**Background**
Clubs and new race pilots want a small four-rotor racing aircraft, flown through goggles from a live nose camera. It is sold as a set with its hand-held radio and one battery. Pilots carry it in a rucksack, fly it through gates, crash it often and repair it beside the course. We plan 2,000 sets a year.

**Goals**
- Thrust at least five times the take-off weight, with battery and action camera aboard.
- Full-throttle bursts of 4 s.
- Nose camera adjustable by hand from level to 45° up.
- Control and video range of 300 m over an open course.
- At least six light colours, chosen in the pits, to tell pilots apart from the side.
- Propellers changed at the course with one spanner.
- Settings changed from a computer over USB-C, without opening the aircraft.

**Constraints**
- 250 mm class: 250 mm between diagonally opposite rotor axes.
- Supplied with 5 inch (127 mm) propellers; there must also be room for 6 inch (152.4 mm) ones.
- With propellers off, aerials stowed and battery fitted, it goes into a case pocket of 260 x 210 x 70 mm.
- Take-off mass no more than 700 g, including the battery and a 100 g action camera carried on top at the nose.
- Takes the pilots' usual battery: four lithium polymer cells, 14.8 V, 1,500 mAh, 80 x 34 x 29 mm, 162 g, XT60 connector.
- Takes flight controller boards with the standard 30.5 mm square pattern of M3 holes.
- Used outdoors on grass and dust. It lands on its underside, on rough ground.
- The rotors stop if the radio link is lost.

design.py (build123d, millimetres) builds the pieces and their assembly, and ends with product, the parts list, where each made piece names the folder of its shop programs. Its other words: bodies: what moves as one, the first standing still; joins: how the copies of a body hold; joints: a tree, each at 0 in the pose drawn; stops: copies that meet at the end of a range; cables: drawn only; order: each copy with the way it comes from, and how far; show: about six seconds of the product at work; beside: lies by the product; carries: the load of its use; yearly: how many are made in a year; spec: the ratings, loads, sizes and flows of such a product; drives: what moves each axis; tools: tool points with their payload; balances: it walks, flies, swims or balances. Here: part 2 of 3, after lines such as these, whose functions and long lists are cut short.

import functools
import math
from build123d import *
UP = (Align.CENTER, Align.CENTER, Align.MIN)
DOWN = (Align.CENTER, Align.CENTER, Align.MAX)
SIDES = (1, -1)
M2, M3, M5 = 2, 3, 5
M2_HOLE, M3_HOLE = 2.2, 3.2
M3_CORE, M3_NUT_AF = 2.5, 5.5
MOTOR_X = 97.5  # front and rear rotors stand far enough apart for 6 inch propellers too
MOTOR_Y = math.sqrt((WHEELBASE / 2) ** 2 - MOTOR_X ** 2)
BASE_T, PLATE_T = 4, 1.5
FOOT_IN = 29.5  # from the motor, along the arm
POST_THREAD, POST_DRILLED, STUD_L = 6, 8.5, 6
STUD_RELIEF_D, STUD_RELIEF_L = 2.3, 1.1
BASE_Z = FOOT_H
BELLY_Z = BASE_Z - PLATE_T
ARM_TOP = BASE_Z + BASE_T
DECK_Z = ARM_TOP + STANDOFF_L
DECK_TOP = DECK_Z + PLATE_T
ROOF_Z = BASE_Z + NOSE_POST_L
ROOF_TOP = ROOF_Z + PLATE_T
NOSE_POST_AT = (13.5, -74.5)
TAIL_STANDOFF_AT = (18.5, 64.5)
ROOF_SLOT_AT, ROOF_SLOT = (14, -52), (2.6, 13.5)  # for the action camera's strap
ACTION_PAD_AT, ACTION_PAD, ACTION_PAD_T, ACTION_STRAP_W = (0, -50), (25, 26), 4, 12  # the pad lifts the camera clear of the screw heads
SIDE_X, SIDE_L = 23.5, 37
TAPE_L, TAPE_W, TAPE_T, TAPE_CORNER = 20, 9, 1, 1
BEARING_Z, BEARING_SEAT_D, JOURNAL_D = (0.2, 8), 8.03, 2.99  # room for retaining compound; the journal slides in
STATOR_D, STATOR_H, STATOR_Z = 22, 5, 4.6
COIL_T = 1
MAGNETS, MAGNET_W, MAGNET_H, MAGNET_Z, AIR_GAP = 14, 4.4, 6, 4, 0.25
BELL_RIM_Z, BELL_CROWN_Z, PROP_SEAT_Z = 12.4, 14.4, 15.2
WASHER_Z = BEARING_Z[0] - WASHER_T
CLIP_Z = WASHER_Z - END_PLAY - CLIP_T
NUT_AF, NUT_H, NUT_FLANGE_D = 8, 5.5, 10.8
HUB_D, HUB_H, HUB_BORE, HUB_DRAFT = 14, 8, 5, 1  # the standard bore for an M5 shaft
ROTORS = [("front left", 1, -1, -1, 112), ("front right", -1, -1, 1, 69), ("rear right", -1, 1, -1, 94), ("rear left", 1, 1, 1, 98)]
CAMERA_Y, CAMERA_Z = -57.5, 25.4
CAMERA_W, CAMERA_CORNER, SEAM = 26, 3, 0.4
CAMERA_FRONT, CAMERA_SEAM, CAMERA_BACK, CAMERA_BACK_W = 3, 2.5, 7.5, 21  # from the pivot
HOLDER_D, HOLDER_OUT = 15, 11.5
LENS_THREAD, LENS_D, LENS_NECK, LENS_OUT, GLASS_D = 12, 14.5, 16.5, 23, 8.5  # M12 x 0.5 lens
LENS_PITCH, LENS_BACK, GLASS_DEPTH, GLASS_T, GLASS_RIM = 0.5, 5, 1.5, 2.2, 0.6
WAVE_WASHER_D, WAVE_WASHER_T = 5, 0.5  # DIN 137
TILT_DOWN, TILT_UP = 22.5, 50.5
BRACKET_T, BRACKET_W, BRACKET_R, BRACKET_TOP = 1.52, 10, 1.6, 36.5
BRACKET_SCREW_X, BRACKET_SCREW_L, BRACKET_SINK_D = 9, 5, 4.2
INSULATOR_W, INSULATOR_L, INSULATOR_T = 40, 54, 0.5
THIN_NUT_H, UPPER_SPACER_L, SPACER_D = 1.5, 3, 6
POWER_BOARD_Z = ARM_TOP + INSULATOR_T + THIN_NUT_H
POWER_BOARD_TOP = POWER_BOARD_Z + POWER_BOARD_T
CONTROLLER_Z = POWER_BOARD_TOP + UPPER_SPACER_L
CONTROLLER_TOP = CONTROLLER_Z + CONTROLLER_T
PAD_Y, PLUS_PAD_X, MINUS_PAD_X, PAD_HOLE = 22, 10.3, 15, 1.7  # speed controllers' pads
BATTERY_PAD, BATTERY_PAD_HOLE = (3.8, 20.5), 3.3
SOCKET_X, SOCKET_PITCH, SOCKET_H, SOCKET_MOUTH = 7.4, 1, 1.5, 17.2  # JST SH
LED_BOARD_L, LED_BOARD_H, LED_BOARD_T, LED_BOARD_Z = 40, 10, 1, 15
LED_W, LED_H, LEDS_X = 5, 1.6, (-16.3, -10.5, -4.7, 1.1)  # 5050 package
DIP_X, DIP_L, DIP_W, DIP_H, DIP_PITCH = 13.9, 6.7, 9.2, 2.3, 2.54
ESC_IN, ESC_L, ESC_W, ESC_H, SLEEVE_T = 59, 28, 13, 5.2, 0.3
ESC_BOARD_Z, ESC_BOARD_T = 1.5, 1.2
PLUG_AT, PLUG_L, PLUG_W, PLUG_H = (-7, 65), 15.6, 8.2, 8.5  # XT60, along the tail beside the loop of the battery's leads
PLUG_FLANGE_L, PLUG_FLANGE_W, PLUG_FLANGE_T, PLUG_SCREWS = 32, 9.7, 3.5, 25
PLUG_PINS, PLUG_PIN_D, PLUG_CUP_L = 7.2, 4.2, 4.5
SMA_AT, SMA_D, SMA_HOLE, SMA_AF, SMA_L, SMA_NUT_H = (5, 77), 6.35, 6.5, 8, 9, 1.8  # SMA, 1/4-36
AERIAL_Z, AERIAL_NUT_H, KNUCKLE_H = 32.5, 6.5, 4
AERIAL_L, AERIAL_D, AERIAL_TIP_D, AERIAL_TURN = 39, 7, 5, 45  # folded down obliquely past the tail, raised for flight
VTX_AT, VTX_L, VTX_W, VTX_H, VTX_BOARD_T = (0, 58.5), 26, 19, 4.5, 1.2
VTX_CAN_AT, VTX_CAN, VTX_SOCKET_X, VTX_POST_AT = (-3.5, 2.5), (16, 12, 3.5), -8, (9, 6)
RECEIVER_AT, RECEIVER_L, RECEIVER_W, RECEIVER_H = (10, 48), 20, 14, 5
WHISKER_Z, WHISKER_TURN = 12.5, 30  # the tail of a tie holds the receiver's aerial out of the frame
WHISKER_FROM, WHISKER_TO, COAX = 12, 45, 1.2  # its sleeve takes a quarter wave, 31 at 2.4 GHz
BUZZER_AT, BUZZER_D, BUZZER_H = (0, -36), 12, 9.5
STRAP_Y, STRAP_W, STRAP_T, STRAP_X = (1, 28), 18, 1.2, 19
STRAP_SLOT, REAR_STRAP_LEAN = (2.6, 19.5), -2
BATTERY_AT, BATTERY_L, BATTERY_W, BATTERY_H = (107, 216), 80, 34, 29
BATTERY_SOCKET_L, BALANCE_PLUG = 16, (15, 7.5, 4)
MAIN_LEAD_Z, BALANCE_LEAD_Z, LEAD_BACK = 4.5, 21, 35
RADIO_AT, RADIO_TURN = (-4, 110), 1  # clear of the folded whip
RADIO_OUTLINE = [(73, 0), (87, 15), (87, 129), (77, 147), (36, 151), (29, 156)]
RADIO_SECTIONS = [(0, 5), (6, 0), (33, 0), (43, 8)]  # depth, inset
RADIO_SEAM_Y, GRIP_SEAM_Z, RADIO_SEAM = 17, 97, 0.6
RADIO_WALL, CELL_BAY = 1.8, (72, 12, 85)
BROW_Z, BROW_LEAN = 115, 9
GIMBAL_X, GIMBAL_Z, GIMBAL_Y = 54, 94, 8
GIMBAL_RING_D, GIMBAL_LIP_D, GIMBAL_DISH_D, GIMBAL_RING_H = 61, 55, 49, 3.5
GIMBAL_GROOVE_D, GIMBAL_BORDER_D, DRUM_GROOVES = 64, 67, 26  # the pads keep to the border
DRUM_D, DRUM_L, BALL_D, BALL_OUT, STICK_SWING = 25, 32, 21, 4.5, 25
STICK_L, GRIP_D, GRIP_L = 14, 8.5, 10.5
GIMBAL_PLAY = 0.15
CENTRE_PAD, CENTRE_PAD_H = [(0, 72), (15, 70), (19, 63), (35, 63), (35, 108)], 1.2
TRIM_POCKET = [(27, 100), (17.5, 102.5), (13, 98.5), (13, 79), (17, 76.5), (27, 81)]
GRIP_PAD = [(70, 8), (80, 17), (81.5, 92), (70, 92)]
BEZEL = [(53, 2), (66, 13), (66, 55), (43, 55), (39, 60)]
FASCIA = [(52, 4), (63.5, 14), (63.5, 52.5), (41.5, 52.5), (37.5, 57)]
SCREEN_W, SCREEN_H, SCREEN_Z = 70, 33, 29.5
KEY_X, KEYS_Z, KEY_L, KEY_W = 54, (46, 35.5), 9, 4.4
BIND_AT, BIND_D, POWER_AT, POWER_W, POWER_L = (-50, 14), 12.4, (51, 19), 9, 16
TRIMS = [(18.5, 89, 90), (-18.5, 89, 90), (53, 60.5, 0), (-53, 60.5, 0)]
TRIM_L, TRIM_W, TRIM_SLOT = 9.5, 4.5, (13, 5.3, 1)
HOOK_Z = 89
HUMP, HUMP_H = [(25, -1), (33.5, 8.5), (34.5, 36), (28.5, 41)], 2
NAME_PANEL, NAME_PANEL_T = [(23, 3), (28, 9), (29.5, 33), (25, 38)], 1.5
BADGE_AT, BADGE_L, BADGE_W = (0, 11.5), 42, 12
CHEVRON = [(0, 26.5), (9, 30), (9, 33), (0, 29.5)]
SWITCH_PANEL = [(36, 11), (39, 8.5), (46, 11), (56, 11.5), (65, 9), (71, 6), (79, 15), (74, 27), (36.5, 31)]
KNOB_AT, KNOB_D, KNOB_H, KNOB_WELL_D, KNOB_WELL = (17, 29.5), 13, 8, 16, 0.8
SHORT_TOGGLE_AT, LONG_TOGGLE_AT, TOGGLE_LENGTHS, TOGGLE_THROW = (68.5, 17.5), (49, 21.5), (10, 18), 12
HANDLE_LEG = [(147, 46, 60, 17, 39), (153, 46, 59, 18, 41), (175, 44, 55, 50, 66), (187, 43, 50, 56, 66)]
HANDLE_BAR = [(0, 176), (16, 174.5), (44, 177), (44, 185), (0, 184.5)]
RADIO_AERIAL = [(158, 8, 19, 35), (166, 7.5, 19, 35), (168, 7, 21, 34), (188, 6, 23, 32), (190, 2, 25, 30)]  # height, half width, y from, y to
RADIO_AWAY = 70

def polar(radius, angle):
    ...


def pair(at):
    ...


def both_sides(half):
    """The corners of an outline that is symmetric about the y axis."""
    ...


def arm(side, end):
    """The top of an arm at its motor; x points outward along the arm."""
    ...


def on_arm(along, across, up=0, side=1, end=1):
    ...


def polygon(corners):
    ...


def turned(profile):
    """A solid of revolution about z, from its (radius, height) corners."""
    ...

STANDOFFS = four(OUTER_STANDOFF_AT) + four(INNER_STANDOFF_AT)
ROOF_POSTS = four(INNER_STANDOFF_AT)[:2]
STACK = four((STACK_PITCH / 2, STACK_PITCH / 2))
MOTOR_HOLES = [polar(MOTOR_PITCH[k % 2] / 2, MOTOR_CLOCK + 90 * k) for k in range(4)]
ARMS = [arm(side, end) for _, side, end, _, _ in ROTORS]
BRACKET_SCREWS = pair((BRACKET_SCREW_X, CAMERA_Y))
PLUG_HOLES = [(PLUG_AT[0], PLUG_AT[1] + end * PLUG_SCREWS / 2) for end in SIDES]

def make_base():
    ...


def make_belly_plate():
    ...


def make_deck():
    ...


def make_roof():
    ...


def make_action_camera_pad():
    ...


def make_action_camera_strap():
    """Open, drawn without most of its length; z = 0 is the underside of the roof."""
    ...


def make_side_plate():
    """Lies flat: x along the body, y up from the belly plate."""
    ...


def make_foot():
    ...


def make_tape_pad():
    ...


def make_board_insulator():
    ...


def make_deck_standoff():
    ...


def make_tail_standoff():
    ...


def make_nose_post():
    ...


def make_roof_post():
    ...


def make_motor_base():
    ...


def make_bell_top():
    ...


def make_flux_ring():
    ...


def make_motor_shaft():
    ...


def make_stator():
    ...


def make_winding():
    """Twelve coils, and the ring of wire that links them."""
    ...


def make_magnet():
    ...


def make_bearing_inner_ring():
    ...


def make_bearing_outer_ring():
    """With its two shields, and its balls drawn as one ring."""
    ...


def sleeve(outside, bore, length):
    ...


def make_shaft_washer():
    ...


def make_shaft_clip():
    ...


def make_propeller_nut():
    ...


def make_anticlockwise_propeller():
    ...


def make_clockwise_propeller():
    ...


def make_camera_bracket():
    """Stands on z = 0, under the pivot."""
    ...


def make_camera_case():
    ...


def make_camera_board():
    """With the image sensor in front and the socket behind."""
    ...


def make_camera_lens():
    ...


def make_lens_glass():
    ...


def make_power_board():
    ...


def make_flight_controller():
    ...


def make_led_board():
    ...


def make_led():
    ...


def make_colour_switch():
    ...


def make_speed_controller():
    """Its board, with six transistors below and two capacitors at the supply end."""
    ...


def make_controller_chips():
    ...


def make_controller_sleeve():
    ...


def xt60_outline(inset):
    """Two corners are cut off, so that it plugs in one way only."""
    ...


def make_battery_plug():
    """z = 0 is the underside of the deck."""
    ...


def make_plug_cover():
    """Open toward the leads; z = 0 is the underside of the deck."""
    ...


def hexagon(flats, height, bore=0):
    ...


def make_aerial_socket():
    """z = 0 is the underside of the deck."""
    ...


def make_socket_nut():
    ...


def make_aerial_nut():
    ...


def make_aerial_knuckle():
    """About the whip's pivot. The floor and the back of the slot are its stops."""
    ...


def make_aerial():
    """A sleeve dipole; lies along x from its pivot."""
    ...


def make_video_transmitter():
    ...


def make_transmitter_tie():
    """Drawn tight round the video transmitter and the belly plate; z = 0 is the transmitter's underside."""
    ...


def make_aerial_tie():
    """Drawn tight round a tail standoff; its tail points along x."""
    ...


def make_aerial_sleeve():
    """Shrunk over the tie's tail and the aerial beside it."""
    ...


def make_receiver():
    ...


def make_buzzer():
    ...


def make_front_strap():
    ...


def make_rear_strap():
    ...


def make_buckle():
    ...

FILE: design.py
def make_battery():
    with BuildPart() as pack:
        Box(BATTERY_W, BATTERY_L, BATTERY_H, align=UP)
        fillet(pack.edges(), 2.5)
    return pack.part


def make_battery_socket():
    """Mates with the plug in the deck; its leads leave at z = 0."""
    grip, nose = xt60_outline(0), xt60_outline(0.9)
    with BuildPart() as socket:
        extrude(grip, amount=BATTERY_SOCKET_L - PLUG_H + PLATE_T, dir=(0, 0, 1))
        extrude(nose, amount=BATTERY_SOCKET_L, dir=(0, 0, 1))
        with Locations((0, 0, BATTERY_SOCKET_L)), GridLocations(0, PLUG_PINS, 1, 2):
            Hole(1.75, PLUG_H - PLATE_T)
    return socket.part


def make_balance_plug():
    with BuildPart() as plug:
        Box(*BALANCE_PLUG, align=UP)
        with Locations((0, -BALANCE_PLUG[1] / 2, BALANCE_PLUG[2] / 2)), GridLocations(2.5, 0, 5, 1):
            Box(1, 6, 1, mode=Mode.SUBTRACT)  # JST XH, five ways
    return plug.part


def screw(size, length, head):
    with BuildPart() as body:
        Cylinder(size / 2, length, align=DOWN)
        chamfer(body.edges().sort_by(Axis.Z)[0], 0.12 * size)
        add(head)
    return body.part


def button_screw(length):
    """ISO 7380, M3."""
    with BuildPart() as head:
        with BuildSketch(Plane.XZ):
            with BuildLine():
                Polyline((1.3, 1.65), (0, 1.65), (0, 0), (2.85, 0), (2.85, 0.25))
                RadiusArc((1.3, 1.65), (2.85, 0.25), 3.2)
            make_face()
        revolve(axis=Axis.Z)
        with BuildSketch(Plane.XY.offset(1.65)):
            RegularPolygon(1, 6, major_radius=False)
        extrude(amount=-1.1, mode=Mode.SUBTRACT)
    return screw(M3, length, head.part)


def pan_screw(length):
    """ISO 7045, M2."""
    with BuildPart() as head:
        Cylinder(2, 1.6, align=UP)
        fillet(head.edges().sort_by(Axis.Z)[-1], 0.85)
        with Locations((0, 0, 1.6)), PolarLocations(0, 2, 0, 180):
            Box(2, 0.5, 0.9, align=DOWN, mode=Mode.SUBTRACT)
    return screw(M2, length, head.part)


def countersunk_screw(length):
    """ISO 7046, M2; the top of the head lies at z = 0."""
    body = turned([(0, 0), (1.9, 0), (1.9, -0.2), (M2 / 2, -1.1), (M2 / 2, 0.25 - length), (M2 / 2 - 0.25, -length), (0, -length)])
    with BuildPart() as sunk:
        add(body)
        with PolarLocations(0, 2, 0, 180):
            Box(1.8, 0.5, 0.8, align=DOWN, mode=Mode.SUBTRACT)
    return sunk.part


def make_stack_nut():
    """ISO 10511, M3."""
    flats = hexagon(M3_NUT_AF, 2.4)
    with BuildPart() as nut:
        add(flats)
        Cylinder(2.6, 4, align=UP)
        fillet(nut.edges().sort_by(Axis.Z)[-1], 0.4)
        Hole(M3 / 2)
    return nut.part


# Radio, a bought unit

FACE = Plane.XZ
BROW = Plane((0, 0, BROW_Z), (1, 0, 0), (0, -math.cos(math.radians(BROW_LEAN)), math.sin(math.radians(BROW_LEAN))))
GIMBALS = pair((GIMBAL_X, GIMBAL_Z))


def raised(corners, plane, height, taper=0):
    outline = polygon(corners)
    with BuildPart() as pad:
        with BuildSketch(plane):
            add(outline)
        extrude(amount=height, taper=taper)
    return pad.part


def face_pad(corners, height, pockets=()):
    """A textured pad on the face, which follows the rings of the gimbals."""
    outline, cuts = polygon(corners), [polygon(pocket) for pocket in pockets]
    with BuildPart() as pad:
        with BuildSketch(FACE):
            add(outline)
            for cut in cuts:
                add(cut, mode=Mode.SUBTRACT)
            with Locations(*GIMBALS):
                Circle(GIMBAL_BORDER_D / 2, mode=Mode.SUBTRACT)
        extrude(amount=height)
    return pad.part


def left_and_right(corners):
    return corners, [(-x, z) for x, z in reversed(corners)]


def radio_outline(inset, wall=0):
    """The foot stays on the table at every depth."""
    wide, high = max(x for x, _ in RADIO_OUTLINE), RADIO_OUTLINE[-1][1]
    return polygon(both_sides([(x * (1 - (inset + wall) / wide), wall + z * (1 - (0.6 * inset + 2 * wall) / high)) for x, z in RADIO_OUTLINE]))


def radio_body(wall):
    """The outside of the case, or with a wall its inside."""
    back = RADIO_SECTIONS[-1][0]
    sections = [(min(max(depth, wall), back - wall), radio_outline(inset, wall)) for depth, inset in RADIO_SECTIONS]
    width, depth, height = CELL_BAY
    with BuildPart() as body:
        for y, outline in sections:
            with BuildSketch(FACE.offset(-y)):
                add(outline)
        loft(ruled=True)
        with BuildSketch(BROW.offset(-wall)):
            Rectangle(200, 60, align=(Align.CENTER, Align.MIN))
        extrude(amount=20, mode=Mode.SUBTRACT)
        with Locations((0, back, wall)):
            Box(width - 2 * wall, depth - 2 * wall, height - 2 * wall, align=UP)
    return body.part


def tapering(rows):
    """A bar through rectangles: height, x from, x to, y from, y to."""
    with BuildPart() as bar:
        for z, x0, x1, y0, y1 in rows:
            with BuildSketch(Plane.XY.offset(z)) as section:
                with Locations(((x0 + x1) / 2, (y0 + y1) / 2)):
                    Rectangle(x1 - x0, y1 - y0)
                chamfer(section.vertices(), 1.2)
        loft(ruled=True)
    return bar.part


def make_radio_case():
    outside, inside = radio_body(0), radio_body(RADIO_WALL)
    seam = radio_outline(0) - radio_outline(RADIO_SEAM) - Rectangle(200, 2)
    wide, (_, front_inset), (shoulder, _) = RADIO_OUTLINE[1][0], *RADIO_SECTIONS[:2]
    flank = [(wide - front_inset - RADIO_SEAM, 0), (wide, 0), (wide, RADIO_SEAM_Y), (wide - RADIO_SEAM, RADIO_SEAM_Y), (wide - RADIO_SEAM, shoulder)]
    grip_seams = [raised(corners, Plane.XY.offset(GRIP_SEAM_Z), RADIO_SEAM) for corners in left_and_right(flank)]
    leg, aerial = tapering(HANDLE_LEG), tapering([(z, -half, half, y0, y1) for z, half, y0, y1 in RADIO_AERIAL])
    hump, recess = raised(both_sides(HUMP), BROW.offset(-0.5), HUMP_H + 0.5, taper=45), raised(both_sides(FASCIA), FACE.offset(0.5), 2)
    pads = [face_pad(both_sides(CENTRE_PAD), CENTRE_PAD_H, left_and_right(TRIM_POCKET)), raised(both_sides(BEZEL), FACE, 2, taper=25),
            *(face_pad(corners, 0.6) for corners in left_and_right(GRIP_PAD))]
    bar_blank = raised(both_sides(HANDLE_BAR), FACE.offset(-HANDLE_LEG[-1][4]), 9)
    with BuildPart() as bar:
        add(bar_blank)
        chamfer([edge for edge in bar.edges().group_by(Axis.Y)[0] if abs(edge.center().X) < HANDLE_BAR[2][0] - 1], 1.5)
    with BuildPart() as foot:  # of the aerial
        with Locations((0, (RADIO_AERIAL[0][2] + RADIO_AERIAL[0][3]) / 2, RADIO_AERIAL[0][0] + 1)):
            Box(37, 20, 4.5, align=DOWN)
        chamfer(foot.edges().group_by(Axis.Z)[-1], 1.5)
    with BuildPart() as case:
        add(outside)
        with BuildSketch(FACE.offset(-RADIO_SEAM_Y)):
            add(seam)
        extrude(amount=RADIO_SEAM, mode=Mode.SUBTRACT)
        add([leg, mirror(leg, Plane.YZ, mode=Mode.PRIVATE), bar.part, foot.part, aerial, hump, *pads])
        add([recess, inside, *grip_seams], mode=Mode.SUBTRACT)
        with Locations(FACE), Locations(*[Pos(x, z) * Rot(Z=turn) for x, z, turn in TRIMS]):
            Box(*TRIM_SLOT, align=DOWN, mode=Mode.SUBTRACT)
        with Locations(FACE), Locations(*GIMBALS):
            Cylinder(GIMBAL_GROOVE_D / 2, RADIO_SEAM, align=DOWN, mode=Mode.SUBTRACT)
            Cylinder(GIMBAL_RING_D / 2, RADIO_WALL + RADIO_SEAM, align=DOWN)
            Box(DRUM_L + 2 * RADIO_WALL, DRUM_D + 2 * RADIO_WALL, GIMBAL_Y + DRUM_D / 4, align=DOWN)
            Cone(GIMBAL_RING_D / 2, GIMBAL_LIP_D / 2, GIMBAL_RING_H, align=UP)
            with Locations((0, 0, GIMBAL_RING_H)):
                Cone(GIMBAL_DISH_D / 2 - 1.5, GIMBAL_DISH_D / 2 + 1, 2.5, align=DOWN, mode=Mode.SUBTRACT)
                Box(DRUM_L + 2 * GIMBAL_PLAY, DRUM_D + 0.5, 7.5, align=DOWN, mode=Mode.SUBTRACT)
                with GridLocations(0, 37, 1, 2):
                    Box(1.2, 6, 2.9, align=DOWN, mode=Mode.SUBTRACT)  # centre ticks
            with Locations((0, 0, -GIMBAL_Y)):
                Cylinder(DRUM_D / 2 + GIMBAL_PLAY, DRUM_L + 2 * GIMBAL_PLAY, rotation=(0, 90, 0), mode=Mode.SUBTRACT)
    return case.part


def make_radio_fascia():
    plate = raised(both_sides(FASCIA), FACE.offset(0.5), 1)
    with BuildPart() as fascia:
        add(plate)
        with Locations(FACE), Locations((0, SCREEN_Z)):
            Box(SCREEN_W, SCREEN_H, 5, mode=Mode.SUBTRACT)
        with BuildSketch(FACE):
            with Locations(BIND_AT):
                Circle(BIND_D / 2 + 1)
            with Locations(POWER_AT):
                RectangleRounded(POWER_W + 1.5, POWER_L + 5, 1)
        extrude(amount=2, mode=Mode.SUBTRACT)
    return fascia.part


def make_radio_screen():
    with BuildPart() as screen:
        Box(SCREEN_W, SCREEN_H, 0.5, align=UP)
    return screen.part


def make_radio_name_panel():
    outline, chevron = polygon(both_sides(NAME_PANEL)), polygon(both_sides(CHEVRON))
    with BuildPart() as panel:
        with BuildSketch():
            add(outline)
        extrude(amount=NAME_PANEL_T)
        chamfer(panel.edges().group_by(Axis.Z)[-1], 1)
        with BuildSketch(Plane.XY.offset(NAME_PANEL_T)) as badge:
            with Locations(BADGE_AT):
                Rectangle(BADGE_L, BADGE_W)
            chamfer(badge.vertices(), BADGE_W / 4)
        extrude(amount=0.6)
        with BuildSketch(Plane.XY.offset(NAME_PANEL_T)):
            add(badge.sketch_local)
            offset(amount=-1.2, kind=Kind.INTERSECTION)
        extrude(amount=0.6, mode=Mode.SUBTRACT)
        with BuildSketch(Plane.XY.offset(NAME_PANEL_T)):
            add(chevron)
            with Locations(*pair(KNOB_AT)):
                Circle(KNOB_WELL_D / 2)
        extrude(amount=-KNOB_WELL, mode=Mode.SUBTRACT)
    return panel.part


def make_left_switch_panel():
    return raised([(-x, z) for x, z in SWITCH_PANEL], Plane.XY, 0.6)


def make_right_switch_panel():
    return raised(SWITCH_PANEL, Plane.XY, 0.6)


def make_radio_knob():
    with BuildPart() as knob:
        Cylinder(KNOB_D / 2, KNOB_H, align=UP)
        chamfer(knob.edges().sort_by(Axis.Z)[-1], 0.8)
        with PolarLocations(KNOB_D / 2, 20):
            Cylinder(0.35, KNOB_H, align=UP, mode=Mode.SUBTRACT)
    return knob.part


def toggle(length):
    """A slotted round nut, the bush, and a flat paddle that is thrown upward."""
    with BuildPart() as switch:
        Cylinder(4.7, 2, align=UP)
        with PolarLocations(4.7, 4, 45):
            Box(1.6, 1.2, 2, align=UP, mode=Mode.SUBTRACT)
        Cylinder(3, 4.5, align=UP)
        lever = Plane(Pos(Z=3.5) * Rot(X=-TOGGLE_THROW))
        for up, size in ((0, (2.4, 2.2)), (length, (4.4, 1.8))):
            with BuildSketch(lever.offset(up)):
                RectangleRounded(*size, 0.7)
        loft()
    return switch.part


def make_radio_toggle():
    return toggle(TOGGLE_LENGTHS[0])


def make_long_toggle():
    return toggle(TOGGLE_LENGTHS[1])


def make_radio_trim():
    with BuildPart() as trim:
        Box(TRIM_L, TRIM_W, 3.5, align=UP)
        Box(3, TRIM_W, 5, align=UP)
        chamfer(trim.edges().group_by(Axis.Z)[-1].filter_by(Axis.Y), 0.6)
    return trim.part


def key(lean):
    x, y = KEY_L / 2, KEY_W / 2
    return raised([(-x - lean, -y), (x - lean, -y), (x + lean, y), (lean - x, y)], Plane.XY, 1.5)


def make_left_key():
    return key(-1.4)


def make_right_key():
    return key(1.4)


def make_bind_button():
    with BuildPart() as button:
        Cylinder(BIND_D / 2, 2.5, align=UP)
        with Locations((0, 0, 11)):
            Sphere(10, mode=Mode.SUBTRACT)
    return button.part


def make_power_slider():
    with BuildPart() as slider:
        Box(POWER_W, POWER_L, 2.5, align=UP)
        with GridLocations(0, POWER_L / 4, 1, 3):
            Box(POWER_W, 2, 3.7, align=UP)  # thumb ribs
    return slider.part


def make_neck_strap_eye():
    with BuildPart() as eye:
        Box(10, 28, 2.5, align=UP)
        chamfer(eye.edges().group_by(Axis.Z)[-1], 1)
        with Locations((0, 8.5)), GridLocations(0, 3, 1, 3):
            Box(12, 1.5, 3.2, align=UP)  # ribs
        with BuildSketch(Plane.YZ):
            Trapezoid(22, 12, 60, align=(Align.CENTER, Align.MIN))
            with Locations((0, 6.5)):
                Circle(2.8, mode=Mode.SUBTRACT)
        extrude(amount=2, both=True)
    return eye.part


def make_gimbal_drum():
    """Swings about x; z points out of the face."""
    with BuildPart() as drum:
        Cylinder(DRUM_D / 2, DRUM_L, rotation=(0, 90, 0))
        with Locations((0, 0, BALL_OUT)):
            Sphere(BALL_D / 2 + GIMBAL_PLAY, mode=Mode.SUBTRACT)
        with Locations(Plane.YZ), Locations(*[(0, 0, side * DRUM_GROOVES / 2) for side in SIDES]):
            Torus(DRUM_D / 2, RADIO_SEAM, mode=Mode.SUBTRACT)
    return drum.part


def make_stick():
    with BuildPart() as stick:
        Sphere(BALL_D / 2)
        Cone(4, 2, STICK_L, align=UP)
    return stick.part


def make_stick_grip():
    with BuildPart() as grip:
        Cylinder(GRIP_D / 2, GRIP_L, align=UP)
        chamfer(grip.edges().sort_by(Axis.Z)[0], 1.5)
        with Locations((0, 0, GRIP_L / 2)):
            Torus(GRIP_D / 2, RADIO_SEAM, mode=Mode.SUBTRACT)  # where the tip locks on its nut
        with Locations((0, 0, GRIP_L)):
            Hole(1.5, 2)
            with PolarLocations(0, 4, 0, 180):
                Box(GRIP_D, 1, 1, align=DOWN, mode=Mode.SUBTRACT)
    return grip.part


# Places

FLIP = Rot(X=180)
RADIO = Pos(*RADIO_AT) * Rot(Z=RADIO_TURN)
RADIO_FACE, RADIO_BROW = RADIO * FACE.location, RADIO * BROW.location
DRUMS = [RADIO_FACE * Pos(x, z, -GIMBAL_Y) for x, z in GIMBALS]
BELLS = [Pos(side * MOTOR_X, end * MOTOR_Y, ARM_TOP) * Rot(Z=angle) for _, side, end, _, angle in ROTORS]
CAMERA = Pos(0, CAMERA_Y, CAMERA_Z)
PIVOTS = [CAMERA * Rot(Y=90 * side) * Pos(Z=CAMERA_W / 2 + BRACKET_T) for side in SIDES]
FLANKS = [Rot(Z=turn) * Plane((-SIDE_X, 0, 0), (0, -1, 0), (-1, 0, 0)).location for turn in (0, 180)]
LED_BOARDS = [flank * Pos(0, LED_BOARD_Z, PLATE_T + TAPE_T) for flank in FLANKS]
ESCS = [place * Pos(-ESC_IN, 0, TAPE_T) for place in ARMS]
PACK_END = BATTERY_AT[1] - BATTERY_L / 2
LEAD_END = PACK_END + LEAD_BACK
BATTERY_SOCKET = Pos(BATTERY_AT[0] - BATTERY_W / 4, LEAD_END, BATTERY_H + PLUG_W / 2) * Rot(-90, 0, 90)
BALANCE_AT = (BATTERY_AT[0] + BATTERY_W / 4, LEAD_END + BALANCE_PLUG[1] / 2, BATTERY_H)
KNUCKLE = Pos(*SMA_AT, AERIAL_Z + AERIAL_NUT_H + KNUCKLE_H) * Rot(Z=AERIAL_TURN)
WHISKER = Pos(*TAIL_STANDOFF_AT, WHISKER_Z) * Rot(Z=WHISKER_TURN)

if __name__ == "__main__":
    deck_standoff, tail_standoff, nose_post, roof_post = make_deck_standoff(), make_tail_standoff(), make_nose_post(), make_roof_post()
    side_plate, foot, tape_pad = make_side_plate(), make_foot(), make_tape_pad()
    motor_base, bell_top, flux_ring, motor_shaft = make_motor_base(), make_bell_top(), make_flux_ring(), make_motor_shaft()
    stator, winding, magnet = make_stator(), make_winding(), make_magnet()
    inner_ring, outer_ring = make_bearing_inner_ring(), make_bearing_outer_ring()
    shaft_washer, shaft_clip, propeller_nut = make_shaft_washer(), make_shaft_clip(), make_propeller_nut()
    speed_controller, controller_chips, controller_sleeve = make_speed_controller(), make_controller_chips(), make_controller_sleeve()
    led_board, led, colour_switch = make_led_board(), make_led(), make_colour_switch()
    clockwise_propeller, anticlockwise_propeller, buckle = make_clockwise_propeller(), make_anticlockwise_propeller(), make_buckle()
    plug_screw, plate_screw, motor_screw, frame_screw, stack_screw = (button_screw(length) for length in (5, 6, 7, 10, 18))
    bracket_screw, pivot_screw, pivot_washer = countersunk_screw(BRACKET_SCREW_L), pan_screw(5), sleeve(WAVE_WASHER_D, M2_HOLE, WAVE_WASHER_T)
    lower_spacer, upper_spacer = hexagon(M3_NUT_AF, THIN_NUT_H, M3), sleeve(SPACER_D, M3_HOLE, UPPER_SPACER_L)
    stack_nut, bracket_nut = make_stack_nut(), hexagon(4, 1.6, M2)
    radio_knob, radio_toggle, radio_trim, left_key, right_key = make_radio_knob(), make_radio_toggle(), make_radio_trim(), make_left_key(), make_right_key()
    long_toggle, gimbal_drum, stick, stick_grip = make_long_toggle(), make_gimbal_drum(), make_stick(), make_stick_grip()
    assembly = Compound(children=[
        Pos(Z=BASE_Z) * make_base(),  # Base-1
        Pos(Z=BELLY_Z) * make_belly_plate(),  # Belly plate-1
        Pos(Z=DECK_Z) * make_deck(),  # Deck-1
        Pos(Z=ROOF_Z) * make_roof(),  # Roof-1
        Pos(*ACTION_PAD_AT, ROOF_TOP) * make_action_camera_pad(),  # Action camera pad-1
        Pos(0, ROOF_SLOT_AT[1], ROOF_Z) * make_action_camera_strap(),  # Action camera strap-1
        *[flank * Pos(0, BASE_Z) * side_plate for flank in FLANKS],  # Side plate
        *[Pos(*at, ARM_TOP) * deck_standoff for at in STANDOFFS],  # Deck standoff
        *[Pos(*at, BASE_Z) * tail_standoff for at in pair(TAIL_STANDOFF_AT)],  # Tail standoff
        *[Pos(*at, BASE_Z) * nose_post for at in pair(NOSE_POST_AT)],  # Nose post
        *[Pos(*at, DECK_TOP) * roof_post for at in ROOF_POSTS],  # Roof post
        *[Pos(*at, BELLY_Z) * FLIP * frame_screw for at in STANDOFFS],  # Frame screw
        *[Pos(*at, BELLY_Z) * FLIP * plate_screw for at in pair(NOSE_POST_AT) + pair(TAIL_STANDOFF_AT)],  # Belly screw
        *[Pos(*at, DECK_TOP) * plate_screw for at in STANDOFFS + pair(TAIL_STANDOFF_AT) if at not in ROOF_POSTS],  # Deck screw
        *[Pos(*at, ROOF_TOP) * plate_screw for at in pair(NOSE_POST_AT) + ROOF_POSTS],  # Roof screw
        *[place * Pos(-FOOT_IN, 0, -ARM_TOP) * foot for place in ARMS],  # Foot
        *[place * motor_base for place in ARMS],  # Motor base
        *[place * Pos(*at, -BASE_T) * FLIP * motor_screw for place in ARMS for at in MOTOR_HOLES],  # Motor screw
        *[place * stator for place in ARMS],  # Stator
        *[place * winding for place in ARMS],  # Winding
        *[place * Pos(Z=z) * outer_ring for place in ARMS for z in BEARING_Z],  # Bearing outer ring
        *[place * Pos(Z=z) * inner_ring for place in BELLS for z in BEARING_Z],  # Bearing inner ring
        *[place * motor_shaft for place in BELLS],  # Motor shaft
        *[place * bell_top for place in BELLS],  # Bell top
        *[place * flux_ring for place in BELLS],  # Flux ring
        *[place * Rot(Z=360 * k / MAGNETS) * magnet for place in BELLS for k in range(MAGNETS)],  # Magnet
        *[place * Pos(Z=WASHER_Z) * shaft_washer for place in ARMS],  # Shaft washer
        *[place * Pos(Z=CLIP_Z) * shaft_clip for place in ARMS],  # Shaft clip
        *[place * Pos(Z=PROP_SEAT_Z) * clockwise_propeller for place in BELLS[0::2]],  # Clockwise propeller
        *[place * Pos(Z=PROP_SEAT_Z) * anticlockwise_propeller for place in BELLS[1::2]],  # Anticlockwise propeller
        *[place * Pos(Z=PROP_SEAT_Z + HUB_H) * propeller_nut for place in BELLS],  # Propeller nut
        *[place * Pos(-ESC_IN, 0) * tape_pad for place in ARMS],  # Tape pad
        *[place * Pos(Z=-TAPE_T) * tape_pad for place in LED_BOARDS],  # Tape pad
        Pos(*VTX_AT, BASE_Z) * tape_pad,  # Tape pad-7
        Pos(*RECEIVER_AT, DECK_Z - TAPE_T) * Rot(Z=90) * tape_pad,  # Tape pad-8
        *[place * speed_controller for place in ESCS],  # Speed controller
        *[place * controller_chips for place in ESCS],  # Controller chips
        *[place * controller_sleeve for place in ESCS],  # Controller sleeve
        *[Pos(*at, BELLY_Z) * FLIP * stack_screw for at in STACK],  # Stack screw
        Pos(Z=ARM_TOP) * make_board_insulator(),  # Board insulator-1
        *[Pos(*at, ARM_TOP + INSULATOR_T) * lower_spacer for at in STACK],  # Lower spacer
        Pos(Z=POWER_BOARD_Z) * make_power_board(),  # Power board-1
        *[Pos(*at, POWER_BOARD_TOP) * upper_spacer for at in STACK],  # Upper spacer
        Pos(Z=CONTROLLER_Z) * make_flight_controller(),  # Flight controller-1
        *[Pos(*at, CONTROLLER_TOP) * stack_nut for at in STACK],  # Stack nut
        *[place * led_board for place in LED_BOARDS],  # LED board
        *[place * Pos(x, 0, LED_BOARD_T) * led for place in LED_BOARDS for x in LEDS_X],  # LED
        *[place * Pos(DIP_X, 0, LED_BOARD_T) * colour_switch for place in LED_BOARDS],  # Colour switch
        Pos(0, CAMERA_Y, BASE_Z) * make_camera_bracket(),  # Camera bracket-1
        *[Pos(*at, BASE_Z + BRACKET_T) * bracket_screw for at in BRACKET_SCREWS],  # Bracket screw
        *[Pos(*at, BELLY_Z) * FLIP * bracket_nut for at in BRACKET_SCREWS],  # Bracket nut
        CAMERA * make_camera_case(),  # Camera case-1
        CAMERA * make_camera_board(),  # Camera board-1
        CAMERA * make_camera_lens(),  # Camera lens-1
        CAMERA * make_lens_glass(),  # Lens glass-1
        *[place * pivot_washer for place in PIVOTS],  # Pivot washer
        *[place * Pos(Z=WAVE_WASHER_T) * pivot_screw for place in PIVOTS],  # Pivot screw
        Pos(*BUZZER_AT, ARM_TOP) * make_buzzer(),  # Buzzer-1
        Pos(*VTX_AT, BASE_Z + TAPE_T) * make_video_transmitter(),  # Video transmitter-1
        Pos(*VTX_AT, BASE_Z + TAPE_T) * make_transmitter_tie(),  # Transmitter tie-1
        Pos(*RECEIVER_AT, DECK_Z - TAPE_T - RECEIVER_H) * make_receiver(),  # Receiver-1
        WHISKER * make_aerial_tie(),  # Aerial tie-1
        WHISKER * make_aerial_sleeve(),  # Aerial sleeve-1
        Pos(*PLUG_AT, DECK_Z) * Rot(Z=180) * make_battery_plug(),  # Battery plug-1
        Pos(*PLUG_AT, DECK_Z) * make_plug_cover(),  # Plug cover-1
        *[Pos(*at, DECK_TOP) * plug_screw for at in PLUG_HOLES],  # Plug screw
        Pos(*SMA_AT, DECK_Z) * make_aerial_socket(),  # Aerial socket-1
        Pos(*SMA_AT, DECK_TOP) * make_socket_nut(),  # Socket nut-1
        Pos(*SMA_AT, AERIAL_Z) * make_aerial_nut(),  # Aerial nut-1
        KNUCKLE * make_aerial_knuckle(),  # Aerial knuckle-1
        KNUCKLE * make_aerial(),  # Aerial-1
        Pos(Y=STRAP_Y[0]) * make_front_strap(),  # Front strap-1
        Pos(Y=STRAP_Y[1]) * make_rear_strap(),  # Rear strap-1
        *[Pos(x, y) * buckle for x, y in zip((0, REAR_STRAP_LEAN), STRAP_Y)],  # Buckle
        Pos(*BATTERY_AT) * make_battery(),  # Battery-1
        BATTERY_SOCKET * make_battery_socket(),  # Battery socket-1
        Pos(*BALANCE_AT) * Rot(Z=180) * make_balance_plug(),  # Balance plug-1
        RADIO * make_radio_case(),  # Radio case-1

        RADIO * make_radio_fascia(),  # Radio fascia-1
        RADIO_FACE * Pos(0, SCREEN_Z, 0.5) * make_radio_screen(),  # Radio screen-1
        RADIO_BROW * Pos(Z=HUMP_H) * make_radio_name_panel(),  # Radio name panel-1
        RADIO_BROW * make_left_switch_panel(),  # Left switch panel-1
        RADIO_BROW * make_right_switch_panel(),  # Right switch panel-1
        *[RADIO_BROW * Pos(*at, HUMP_H + NAME_PANEL_T - KNOB_WELL) * radio_knob for at in pair(KNOB_AT)],  # Radio knob
        *[RADIO_BROW * Pos(*at, 0.6) * radio_toggle for at in pair(SHORT_TOGGLE_AT)],  # Radio toggle
        *[RADIO_BROW * Pos(*at, 0.6) * long_toggle for at in pair(LONG_TOGGLE_AT)],  # Long toggle
        *[RADIO_FACE * Pos(x, z, -TRIM_SLOT[2]) * Rot(Z=turn) * radio_trim for x, z, turn in TRIMS],  # Radio trim
        *[RADIO_FACE * Pos(-KEY_X, z, 1.5) * left_key for z in KEYS_Z],  # Left key
        *[RADIO_FACE * Pos(KEY_X, z, 1.5) * right_key for z in KEYS_Z],  # Right key
        RADIO_FACE * Pos(*BIND_AT, 0.5) * make_bind_button(),  # Bind button-1
        RADIO_FACE * Pos(*POWER_AT, 0.5) * make_power_slider(),  # Power slider-1
        RADIO_FACE * Pos(0, HOOK_Z, CENTRE_PAD_H) * make_neck_strap_eye(),  # Neck strap eye-1
        *[place * gimbal_drum for place in DRUMS],  # Gimbal drum
        *[place * Pos(Z=BALL_OUT) * stick for place in DRUMS],  # Stick
        *[place * Pos(Z=BALL_OUT + STICK_L) * stick_grip for place in DRUMS],  # Stick grip
    ])


def copies(name, first, last=None):
    return [f"{name}-{k}" for k in range(first, (last or first) + 1)]


def made(folder, material, finish, **more):
    return {"folder": folder, "material": material, "finish": finish, **more}


def bought(name, material, finish, grams, **more):
    return {"bought": name, "material": material, "finish": finish, "grams": grams, **more}


def thread(male, d, pitch, start, end):
    return {"male": male, "d": d, "pitch": pitch, "from": list(start), "to": list(end)}


CARBON = "phenolic laminate"
RED, BLACK = "#d8232f anodised", "black anodised"
STATOR = "wound stator of brushless outrunner motor 2205, 2300 KV, 14.8 V 30 A, 12 teeth"
BEARING = "ball bearing MR83ZZ 3 x 8 x 3"
ESC = "brushless speed controller 30 A, 40 A burst, 2 to 4 cells, in shrink sleeve"
FPV_CAMERA = "FPV camera 26 x 26, 5 to 22 V 1 W, with M12 lens"
AERIAL = "whip aerial 5.8 GHz, SMA, with friction hinge"
PLUG = "XT60 panel plug, 60 A, with two brass M3 inserts and a cover for its cups"
TIE = "cable tie 2.5 x 100, cut to length"
STRAP = "hook-and-loop battery strap 18 x 220 with buckle and elastic loop"
PACK = "lithium polymer battery 4S 14.8 V 1500 mAh 50C, 100C burst, with 12 AWG XT60 lead"
TRANSMITTER = "six-channel radio control transmitter 2.4 GHz, with its four AA cells"

PIECES = {
    "Base": made("base", CARBON, "#202124 plastic"),
    "Belly plate": made("belly_plate", CARBON, "#202124 plastic"),
    "Deck": made("deck", CARBON, "#202124 plastic"),
    "Roof": made("roof", CARBON, "#202124 plastic"),
    "Action camera pad": made("action_camera_pad", "foam", "black foam"),
    "Action camera strap": bought("hook-and-loop strap 12 x 260", "fabric", "#f0dc28 fabric", 2),
    "Side plate": made("side_plate", CARBON, "#202124 plastic"),
    "Deck standoff": made("deck_standoff", "aluminium 7075-T6", RED),
    "Tail standoff": made("tail_standoff", "aluminium 7075-T6", RED),
    "Nose post": made("nose_post", "aluminium 7075-T6", RED),
    "Roof post": made("roof_post", "aluminium 7075-T6", RED, threads=[thread(True, M3, 0.5, (0, 0, -STUD_RELIEF_L), (0, 0, -STUD_L))]),
    "Foot": made("foot", "foam", "black foam"),
    "Tape pad": made("tape_pad", "foam", "dark grey foam"),
    "Board insulator": made("board_insulator", "PET", "black plastic"),
    "Motor base": made("motor_base", "aluminium 7075-T6", BLACK),
    "Bell top": made("bell_top", "aluminium 7075-T6", "#c8143c anodised"),
    "Flux ring": made("flux_ring", "mild steel S235", "blackened steel"),
    "Motor shaft": made("motor_shaft", "stainless steel 420", "stainless steel"),
    "Clockwise propeller": made("clockwise_propeller", "PC", "#e4e2e2 plastic"),
    "Anticlockwise propeller": made("anticlockwise_propeller", "PC", "#e4e2e2 plastic"),
    "Camera bracket": made("camera_bracket", "aluminium 5052-H32", BLACK),
    "Power board": made("power_board", "FR4", "black plastic"),
    "Flight controller": made("flight_controller", "FR4", "black plastic"),
    "LED board": made("led_board", "FR4", "black plastic"),
    "Frame screw": {"bought": "ISO7380 M3x10", "finish": "blackened steel"},
    "Belly screw": {"bought": "ISO7380 M3x6", "finish": "blackened steel"},
    "Deck screw": {"bought": "ISO7380 M3x6", "finish": "blackened steel"},
    "Roof screw": {"bought": "ISO7380 M3x6", "finish": "blackened steel"},
    "Motor screw": bought("button head motor screw M3 x 7", "steel", "blackened steel", 0.55, threads=[thread(True, M3, 0.5, (0, 0, 0), (0, 0, -7))]),
    "Stack screw": {"bought": "ISO7380 M3x18", "finish": "blackened steel"},
    "Plug screw": {"bought": "ISO7380 M3x5", "finish": "blackened steel"},
    "Bracket screw": bought("countersunk screw ISO 7046 M2 x 5", "steel", "zinc steel", 0.13, threads=[thread(True, M2, 0.4, (0, 0, -1.1), (0, 0, -BRACKET_SCREW_L))]),
    "Bracket nut": {"bought": "ISO4032 M2"},
    "Pivot screw": {"bought": "ISO7045 M2x5"},
    "Pivot washer": {"bought": "DIN137 M2", "finish": "blackened steel"},
    "Stack nut": {"bought": "ISO10511 M3"},
    "Shaft clip": {"bought": "DIN6799 2.3"},
    "Shaft washer": bought("brass washer 3.1 x 5 x 0.4", "brass", "brass", 0.04),
    "Lower spacer": {"bought": "ISO4035 M3"},  # a thin nut, which also locks its stack screw to the frame
    "Upper spacer": bought("round spacer M3 x 3, bore 3.2, outside 6, nylon", "nylon", "black plastic", 0.07),
    "Propeller nut": bought("low flanged nylon-insert lock nut M5", "aluminium", BLACK, 0.7, threads=[thread(False, M5, 0.8, (0, 0, 0), (0, 0, NUT_H))]),
    "Stator": bought(STATOR, "electrical steel", "dark grey paint", 5.5),
    "Winding": bought(STATOR, "copper", "copper", 4.5),
    "Magnet": bought("arc magnet N52H (120 C) 4.4 x 6 x 1.5 for motor rotor", "neodymium", "nickel", 0.3),
    "Bearing outer ring": bought(BEARING, "bearing steel", "steel", 0.45),
    "Bearing inner ring": bought(BEARING, "bearing steel", "steel", 0.15),
    "Speed controller": bought(ESC, "FR4", "#e9e4d6 plastic", 3),
    "Controller chips": bought(ESC, "epoxy", "black plastic", 1),
    "Controller sleeve": bought(ESC, "polyolefin", "clear", 0.3),
    "LED": bought("RGB LED 5050, 3 x 20 mA", "plastic", "white plastic", 0.1),
    "Colour switch": bought("DIP switch CTS 219, 3 ways, 20 V 100 mA, surface mount", "plastic", "black plastic", 0.3),
    "Camera case": bought(FPV_CAMERA, "ABS", "black plastic", 5, threads=[  # the pivots' threads are brass inserts
        thread(False, LENS_THREAD, LENS_PITCH, (0, -HOLDER_OUT, 0), (0, -CAMERA_FRONT, 0)),
        *(thread(False, M2, 0.4, (side * CAMERA_W / 2, 0, 0), (side * (CAMERA_W / 2 - 4), 0, 0)) for side in SIDES)]),
    "Camera board": bought(FPV_CAMERA, "FR4", "green plastic", 3),
    "Camera lens": bought(FPV_CAMERA, "aluminium", "#303032 plastic", 3.5, threads=[thread(True, LENS_THREAD, LENS_PITCH, (0, -HOLDER_OUT, 0), (0, -LENS_BACK, 0))]),
    "Lens glass": bought(FPV_CAMERA, "glass", "#35283f plastic", 0.1),
    "Buzzer": bought("active buzzer 12 x 9.5, 5 V 30 mA", "PBT", "black plastic", 1.5),
    "Video transmitter": bought("video transmitter 5.8 GHz 200 mW, 7 to 24 V 3 W", "FR4", "nickel", 7),
    "Receiver": bought("radio receiver 2.4 GHz, serial output, 5 V 30 mA", "FR4", "#26324a plastic", 1.5),
    "Battery plug": bought(PLUG, "nylon", "#f0c020 plastic", 5,
                           threads=[thread(False, M3, 0.5, (0, end * PLUG_SCREWS / 2, 0), (0, end * PLUG_SCREWS / 2, -PLUG_FLANGE_T)) for end in SIDES]),
    "Plug cover": bought(PLUG, "nylon", "black plastic", 0.6),
    "Transmitter tie": bought(TIE, "nylon", "black plastic", 0.25, flexible=True),
    "Aerial tie": bought(TIE, "nylon", "black plastic", 0.25, flexible=True),
    "Aerial sleeve": bought("adhesive-lined shrink sleeve 4.8 / 1.6, 33 long", "polyolefin", "black plastic", 0.15, flexible=True),
    "Aerial socket": bought("SMA bulkhead socket, angled, on its coaxial lead", "brass", "brass", 2.5, threads=[thread(True, SMA_D, 0.7, (0, 0, 0), (0, 0, SMA_L))]),
    "Socket nut": bought("SMA panel nut 1/4-36", "brass", "brass", 0.4, threads=[thread(False, SMA_D, 0.7, (0, 0, 0), (0, 0, SMA_NUT_H))]),
    "Aerial nut": bought(AERIAL, "brass", "brass", 1.5, threads=[thread(False, SMA_D, 0.7, (0, 0, 0), (0, 0, AERIAL_NUT_H - 1))]),
    "Aerial knuckle": bought(AERIAL, "acetal", "black plastic", 0.5),
    "Aerial": bought(AERIAL, "ABS", "black plastic", 2),
    "Front strap": bought(STRAP, "fabric", "#f0dc28 fabric", 2.5),
    "Rear strap": bought(STRAP, "fabric", "#f0dc28 fabric", 2.5),
    "Buckle": bought(STRAP, "acetal", "black plastic", 0.7),
    "Battery": bought(PACK, "lithium polymer", "#2b2e36 plastic", 158),
    "Battery socket": bought(PACK, "nylon", "#f0c020 plastic", 4),
    "Balance plug": bought(PACK, "nylon", "white plastic", 0.5),
    "Radio case": bought(TRANSMITTER, "ABS", "#1e1e20 plastic", 340),
    "Radio fascia": bought(TRANSMITTER, "PC", "#5a6c8c plastic", 4),
    "Radio screen": bought(TRANSMITTER, "glass", "#2c4638 plastic", 8),
    "Radio name panel": bought(TRANSMITTER, "ABS", "#b9bbbe paint", 3),
    "Left switch panel": bought(TRANSMITTER, "PC", "#2f66cc plastic", 0.5),
    "Right switch panel": bought(TRANSMITTER, "PC", "#2f66cc plastic", 0.5),
    "Radio knob": bought(TRANSMITTER, "aluminium", "aluminium", 2),
    "Radio toggle": bought(TRANSMITTER, "brass", "nickel", 2),
    "Long toggle": bought(TRANSMITTER, "brass", "nickel", 2),
    "Radio trim": bought(TRANSMITTER, "ABS", "#c9c9c4 paint", 0.2),
    "Left key": bought(TRANSMITTER, "ABS", "#c9c9c4 paint", 0.1),
    "Right key": bought(TRANSMITTER, "ABS", "#c9c9c4 paint", 0.1),
    "Bind button": bought(TRANSMITTER, "ABS", "black plastic", 0.2),
    "Power slider": bought(TRANSMITTER, "ABS", "#c9c9c4 paint", 0.3),
    "Neck strap eye": bought(TRANSMITTER, "zinc", "#d0d0cc paint", 6),
    "Gimbal drum": bought(TRANSMITTER, "ABS", "#18181a plastic", 4),
    "Stick": bought(TRANSMITTER, "ABS", "#18181a plastic", 3),
    "Stick grip": bought(TRANSMITTER, "aluminium", "#c8143c anodised", 1.5),
}

RADIO_PARTS = [name for piece, count in (
    ("Radio case", 1), ("Radio fascia", 1), ("Radio screen", 1), ("Radio name panel", 1), ("Left switch panel", 1), ("Right switch panel", 1),
    ("Radio knob", 2), ("Radio toggle", 2), ("Long toggle", 2), ("Radio trim", 4), ("Left key", 2), ("Right key", 2), ("Bind button", 1), ("Power slider", 1),
    ("Neck strap eye", 1)) for name in copies(piece, 1, count)]
STICK_PARTS = copies("Gimbal drum", 1, 2) + copies("Stick", 1, 2) + copies("Stick grip", 1, 2)
BATTERY_PARTS = ["Battery-1", "Battery socket-1", "Balance plug-1"]
CAMERA_PARTS = ["Camera case-1", "Camera board-1", "Camera lens-1", "Lens glass-1"]
AERIAL_PARTS = ["Aerial nut-1", "Aerial knuckle-1", "Aerial-1"]
STRAPS = ["Front strap-1", "Rear strap-1"]
ABOVE, BELOW = [0, 0, 1], [0, 0, -1]


def way(place, x=0, y=0, z=0):
    return list((place * Pos(x, y, z)).position - place.position)


def put(names, side=ABOVE, travel=25):
    return {"put": [names] if isinstance(names, str) else names, "from": side, "travel": travel}


BODIES = {"frame": ["Base-1"], "camera": CAMERA_PARTS + copies("Pivot screw", 1, 2), "aerial": ["Aerial-1"], "radio": RADIO_PARTS}
JOINTS, DRIVES, JOINS, MOTOR_STEPS, ESC_STEPS = [], [], [], [], []
for k, (name, side, end, sense, _) in enumerate(ROTORS, 1):
    rotor, propeller_copy = f"{name} rotor", f"{'Anticlockwise' if sense > 0 else 'Clockwise'} propeller-{(k + 1) // 2}"
    magnets = copies("Magnet", MAGNETS * (k - 1) + 1, MAGNETS * k)
    inner_rings, outer_rings = copies("Bearing inner ring", 2 * k - 1, 2 * k), copies("Bearing outer ring", 2 * k - 1, 2 * k)
    BODIES[rotor] = [f"{piece}-{k}" for piece in ("Motor shaft", "Bell top", "Flux ring", "Shaft washer", "Shaft clip", "Propeller nut")] + [propeller_copy] + magnets + inner_rings
    JOINTS.append({"name": rotor, "type": "hinge", "on": "frame", "moves": rotor, "at": [side * MOTOR_X, end * MOTOR_Y, ARM_TOP], "axis": [0, 0, sense]})
    # 4.15 mN m an ampere, at 20 A and at 30 A; the propeller takes 3.4 A in a hover and 27 A at full throttle, 25000 rpm
    DRIVES.append({"joint": rotor, "by": [f"Stator-{k}", magnets[0]], "rated": 0.083, "peak": 0.125, "speed": 150000})
    JOINS += [[ring, f"Motor base-{k}", "glue"] for ring in outer_rings]  # retaining compound; each ring also bears on its shoulder
    JOINS += [[one, f"Flux ring-{k}", "glue"] for one in magnets]
    JOINS += [[f"Stator-{k}", f"Motor base-{k}", "glue"], [f"Flux ring-{k}", f"Bell top-{k}", "glue"], [f"Motor shaft-{k}", f"Bell top-{k}", "press"],
              [f"Shaft clip-{k}", f"Motor shaft-{k}", "snap"], [f"Foot-{k}", "Base-1", "glue"],
              [f"Tape pad-{k}", "Base-1", "glue"], [f"Tape pad-{k}", f"Controller sleeve-{k}", "glue"]]
    # Each magnet goes between two teeth of the bell top. The cured bell is spun and balanced to G6.3 with a dab of putty
    MOTOR_STEPS += [
        {"group": f"bell {k}", "steps": [
            {"put": [f"Bell top-{k}"]}, put(f"Motor shaft-{k}", BELOW), put(f"Flux ring-{k}", BELOW), put(magnets, BELOW)]},
        {"group": f"motor {k}", "steps": [
            {"put": [f"Motor base-{k}"]}, put([outer_rings[0], inner_rings[0]], BELOW), put([outer_rings[1], inner_rings[1]]),
            put([f"Stator-{k}", f"Winding-{k}"]), put(f"@bell {k}"), put(f"Shaft washer-{k}", BELOW), put(f"Shaft clip-{k}", way(ARMS[k - 1], x=-1))]},
        put(f"@motor {k}"), put(copies("Motor screw", 4 * k - 3, 4 * k), BELOW)]
    ESC_STEPS += [put(f"Tape pad-{k}"), put([f"Speed controller-{k}", f"Controller chips-{k}", f"Controller sleeve-{k}"])]

FLANK_STEPS = []
for k, flank in enumerate(FLANKS, 1):
    lamps = copies("LED", len(LEDS_X) * (k - 1) + 1, len(LEDS_X) * k) + [f"Colour switch-{k}"]
    outward, inward = way(flank, z=1), way(flank, z=-1)
    JOINS += [[one, f"LED board-{k}", "solder"] for one in lamps] + [[f"Tape pad-{4 + k}", f"{piece}-{k}", "glue"] for piece in ("Side plate", "LED board")]
    # The bare board is reflowed and gets its lead; then the lead's plug goes through the side plate, and the two are taped together.
    FLANK_STEPS += [{"group": f"side {k}", "steps": [
        {"put": [f"LED board-{k}"]}, put(lamps, outward), put(f"Tape pad-{4 + k}", inward), put(f"Side plate-{k}", inward)]}, put(f"@side {k}")]
JOINS += [["Tape pad-7", "Belly plate-1", "glue"], ["Tape pad-7", "Video transmitter-1", "glue"], ["Tape pad-8", "Deck-1", "glue"],
          ["Tape pad-8", "Receiver-1", "glue"], ["Buzzer-1", "Base-1", "glue"], ["Aerial sleeve-1", "Aerial tie-1", "glue"]]
JOINS += [["Transmitter tie-1", "Video transmitter-1", "tie"], ["Transmitter tie-1", "Belly plate-1", "tie"], ["Aerial tie-1", "Tail standoff-1", "tie"]]
JOINS += [[one, "Deck-1", "tie"] for one in STRAPS]  # threaded through two slots and shut by hook and loop
JOINS += [["Action camera strap-1", "Roof-1", "glue"], ["Action camera pad-1", "Roof-1", "glue"]]

JOINTS += [
    {"name": "camera tilt", "type": "hinge", "on": "frame", "moves": "camera", "at": [0, CAMERA_Y, CAMERA_Z], "axis": [-1, 0, 0],
     "range": [-TILT_DOWN, TILT_UP], "holds_by": ["Pivot washer-1", "Pivot screw-1"]},
    {"name": "aerial fold", "type": "hinge", "on": "frame", "moves": "aerial", "at": list(KNUCKLE.position), "axis": way(KNUCKLE, y=-1),
     "range": [0, 90], "holds_by": ["Aerial-1", "Aerial knuckle-1"]},
    {"name": "radio away", "type": "slide", "on": "frame", "moves": "radio", "at": [*RADIO_AT, 0], "axis": [0, 1, 0], "range": [0, RADIO_AWAY], "loose": True}]
for k, (hand, along, across) in enumerate((("right", "pitch", "roll"), ("left", "throttle", "yaw")), 1):
    drum, lever = f"{hand} gimbal", f"{hand} stick"
    BODIES |= {drum: [f"Gimbal drum-{k}"], lever: [f"Stick-{k}", f"Stick grip-{k}"]}
    JOINTS += [  # springs inside the radio centre three axes, and a friction strip holds the throttle
        {"name": f"{along} stick", "type": "hinge", "on": "radio", "moves": drum, "at": list(DRUMS[k - 1].position), "axis": way(RADIO, x=-1),
         "range": [-STICK_SWING, STICK_SWING], "holds_by": [f"Gimbal drum-{k}", "Radio case-1"]},
        {"name": f"{across} stick", "type": "hinge", "on": drum, "moves": lever, "at": list((DRUMS[k - 1] * Pos(Z=BALL_OUT)).position), "axis": ABOVE,
         "range": [-STICK_SWING, STICK_SWING], "holds_by": [f"Stick-{k}", f"Gimbal drum-{k}"]}]

# Every screw and stud without a nylon-insert nut is set with medium thread locker.
# The power board gets all its leads on the bench, where their ends are clipped to 1 mm; it goes in with the speed controllers hanging on them.
# The deck is fitted out first, standing open on the plug's leads like a lid, and then swings down.
ORDER = [
    {"put": ["Belly plate-1"]}, put("Camera bracket-1"), put(copies("Bracket screw", 1, 2)), put(copies("Bracket nut", 1, 2), BELOW),
    put("Base-1"), put(copies("Deck standoff", 1, 8)), put(copies("Frame screw", 1, 8), BELOW),
    put(copies("Tail standoff", 1, 2)), put(copies("Belly screw", 3, 4), BELOW),
    put("Board insulator-1"), put(copies("Stack screw", 1, 4), BELOW), put(copies("Lower spacer", 1, 4)),
    *MOTOR_STEPS,
    put("Tape pad-7"), put("Video transmitter-1"), {"put": ["Transmitter tie-1", "Aerial tie-1"], "in_place": "tied"},
    put("Power board-1"), *ESC_STEPS, *FLANK_STEPS,
    put(copies("Upper spacer", 1, 4)), put("Flight controller-1"), put(copies("Stack nut", 1, 4)), put("Buzzer-1"),
    put(CAMERA_PARTS, travel=35), *(put(f"Pivot {piece}-{k}", [side, 0, 0], 10) for k, side in enumerate(SIDES, 1) for piece in ("washer", "screw")),
    {"group": "deck", "steps": [
        {"put": ["Deck-1"]}, put(copies("Buckle", 1, 2)), {"put": STRAPS, "in_place": "threaded"}, put("Aerial socket-1", BELOW), put("Socket nut-1"),
        put("Tape pad-8", BELOW), put("Receiver-1", BELOW), put(["Battery plug-1", "Plug cover-1"], BELOW), put(copies("Plug screw", 1, 2))]},
    put("@deck"), put(copies("Deck screw", 1, 8)) | {"aside": {"Buckle-2": [10, 0, 0]}},  # the rear buckle is pushed inward on its webbing
    put("Aerial sleeve-1", way(WHISKER, x=1), WHISKER_TO),
    put(copies("Nose post", 1, 2), travel=40), put(copies("Belly screw", 1, 2), BELOW), put(copies("Roof post", 1, 2)),
    {"group": "roof", "steps": [
        {"put": ["Roof-1"]}, put("Action camera pad-1"), put("Action camera strap-1", BELOW)]},
    put("@roof"), put(copies("Roof screw", 1, 4)), put(AERIAL_PARTS), put(copies("Foot", 1, 4), BELOW),
    put(copies("Clockwise propeller", 1, 2) + copies("Anticlockwise propeller", 1, 2)), put(copies("Propeller nut", 1, 4)),
    put(BATTERY_PARTS),
    put(RADIO_PARTS + STICK_PARTS, [0, 1, 0], RADIO_AWAY)]

# Supply rails
#   14.8 V, 60 A held and 120 A for 5 s: battery, XT60 plug, 12 AWG to the power board and its shunt, 18 AWG to each speed controller (30 A, 40 A peak),
#     three 20 AWG phases to its motor. The flight controller reads the shunt, ends a burst after 5 s, and then holds 40 A, six seconds for each second of burst.
#   14.8 V behind a 2 A fuse: only the battery gauge and the 5 V converter.
#   14.8 V behind a 0.5 A fuse and a damped filter: the video transmitter, which feeds the camera.
#   14.8 V behind a resetting 0.125 A fuse each: the two LED boards.
#   5 V, 1 A: the power board's converter to the flight controller, which feeds receiver and buzzer and makes its own 3.3 V.
#     This rail and USB each enter through a diode, so that neither feeds the other.
# Signals: receiver to flight controller (serial), shunt amplifier to flight controller (25 mV an ampere),
#   flight controller to each speed controller (pulse and ground), camera to transmitter (video).
# The controllers read the rotors from their back EMF and brake them electrically. Disarming or loss of signal stops all four; the plug isolates the craft.
# As in all racing craft, the pack has no protection circuit and the motors' rail no fuse; gauge and buzzer warn of a low battery.
# In flight the pack lies on the deck up to the plug's front screw, 5 clear of the roof, with its leads looping aft beside the plug; the raised aerial stands 22 above it.
# The flight controller's plugs differ in their ways: five for its feed, four for each pair of motors, three for the receiver and two for the buzzer.
# Signal and lamp leads end in keyed plugs, which are drawn as part of the lead
BATTERY_WIRE, SUPPLY_WIRE, PHASE_WIRE, SIGNAL_WIRE = 4.4, 2.2, 1.6, 0.8
SOCKET_Z = CONTROLLER_TOP + SOCKET_H
ESC_PADS = TAPE_T + ESC_BOARD_Z + ESC_BOARD_T
ESC_INNER, ESC_OUTER = -ESC_IN - ESC_L / 2 + 3, -ESC_IN + ESC_L / 2 - 2.5
AERIAL_LOOP, AERIAL_LOOP_R = Vector(VTX_AT[0] + VTX_POST_AT[0] + 1, VTX_AT[1] + VTX_POST_AT[1], 17.7), 4.8
RECEIVER_Z = DECK_Z - TAPE_T - RECEIVER_H / 2
CUP_Z = DECK_Z - PLUG_FLANGE_T - PLUG_CUP_L + 1.8
VTX_SOCKET = Vector(VTX_AT[0] + VTX_SOCKET_X, VTX_AT[1] - VTX_W / 2, BASE_Z + TAPE_T + VTX_H - 0.8)


def lead(d, colour, points, start=None, end=None, first_body="frame"):
    """A wire through the points; start and end are the ways in which it leaves and arrives."""
    points = [Vector(point) for point in points]
    steps = [(b - a).normalized() for a, b in zip(points, points[1:])]
    ways = [Vector(start or steps[0]), *(a + b for a, b in zip(steps, steps[1:])), Vector(end or steps[-1])]
    bodies = [first_body] + ["frame"] * len(steps)
    return {"d": d, "finish": f"{colour} rubber", "through": [[body, list(point), list(along.normalized())] for body, point, along in zip(bodies, points, ways)]}


def half_turn(radius):
    return [polar(radius, angle) for angle in range(-90, 91, 30)]


def on_power_board(x, y, d):
    return x, y, POWER_BOARD_TOP + d / 2


CABLES = []
for _, side, end, _, _ in ROTORS:
    outward, lying = tuple(way(arm(side, end), x=1)), PHASE_WIRE / 2 + 0.05
    for phase in (-1, 0, 1):
        run = [(ESC_OUTER, 3.4 * phase, ESC_PADS + PHASE_WIRE / 2), (ESC_OUTER + 3, 3.3 * phase, ESC_PADS + PHASE_WIRE / 2), (-30, 1.7 * phase, lying + 0.2),
               (-22, 1.7 * phase, lying), (-16, 1.7 * phase, lying), (-12.3, 1.7 * phase, lying + 0.3), (-8.5, 1.7 * phase, STATOR_Z - COIL_T - 0.6)]
        CABLES.append(lead(PHASE_WIRE, "black", [on_arm(*point, side, end) for point in run], outward))
    for colour, d, run in (
            ("red", SUPPLY_WIRE, [on_arm(ESC_INNER, 3.4, ESC_PADS + SUPPLY_WIRE / 2), on_arm(-82, 2.6, 4.8), (15, 31, 18.8), on_power_board(PLUS_PAD_X, PAD_Y, SUPPLY_WIRE)]),
            ("black", SUPPLY_WIRE, [on_arm(ESC_INNER, -3.4, ESC_PADS + SUPPLY_WIRE / 2), on_arm(-82, -3.4, 4.8), on_power_board(MINUS_PAD_X, PAD_Y, SUPPLY_WIRE)]),
            ("white", SIGNAL_WIRE, [on_arm(ESC_INNER, 0.6, ESC_PADS + SIGNAL_WIRE / 2), on_arm(-75, 0.6, 4.8), on_arm(-85, 0.3, 7.5), (5.5, 27.5, 23), (SOCKET_PITCH / 2 + 0.4, SOCKET_MOUTH + 3, SOCKET_Z), (SOCKET_PITCH / 2, SOCKET_MOUTH, SOCKET_Z)]),
            ("black", SIGNAL_WIRE, [on_arm(ESC_INNER, -0.6, ESC_PADS + SIGNAL_WIRE / 2), on_arm(-75, -0.6, 4.8), on_arm(-85, -0.7, 7.5), (6.1, 26.7, 23), (1.5 * SOCKET_PITCH + 0.4, SOCKET_MOUTH + 3, SOCKET_Z), (1.5 * SOCKET_PITCH, SOCKET_MOUTH, SOCKET_Z)])):
        CABLES.append(lead(d, colour, [(side * x, end * y, z) for x, y, z in run]))
plus_cup, minus_cup = (Vector(PLUG_AT[0], PLUG_AT[1] + end * PLUG_PINS / 2, CUP_Z) for end in SIDES)  # the plug's cut corners mark minus
plus_pad, minus_pad = (on_power_board(x, y + 1, BATTERY_WIRE) for x, y in pair(BATTERY_PAD))
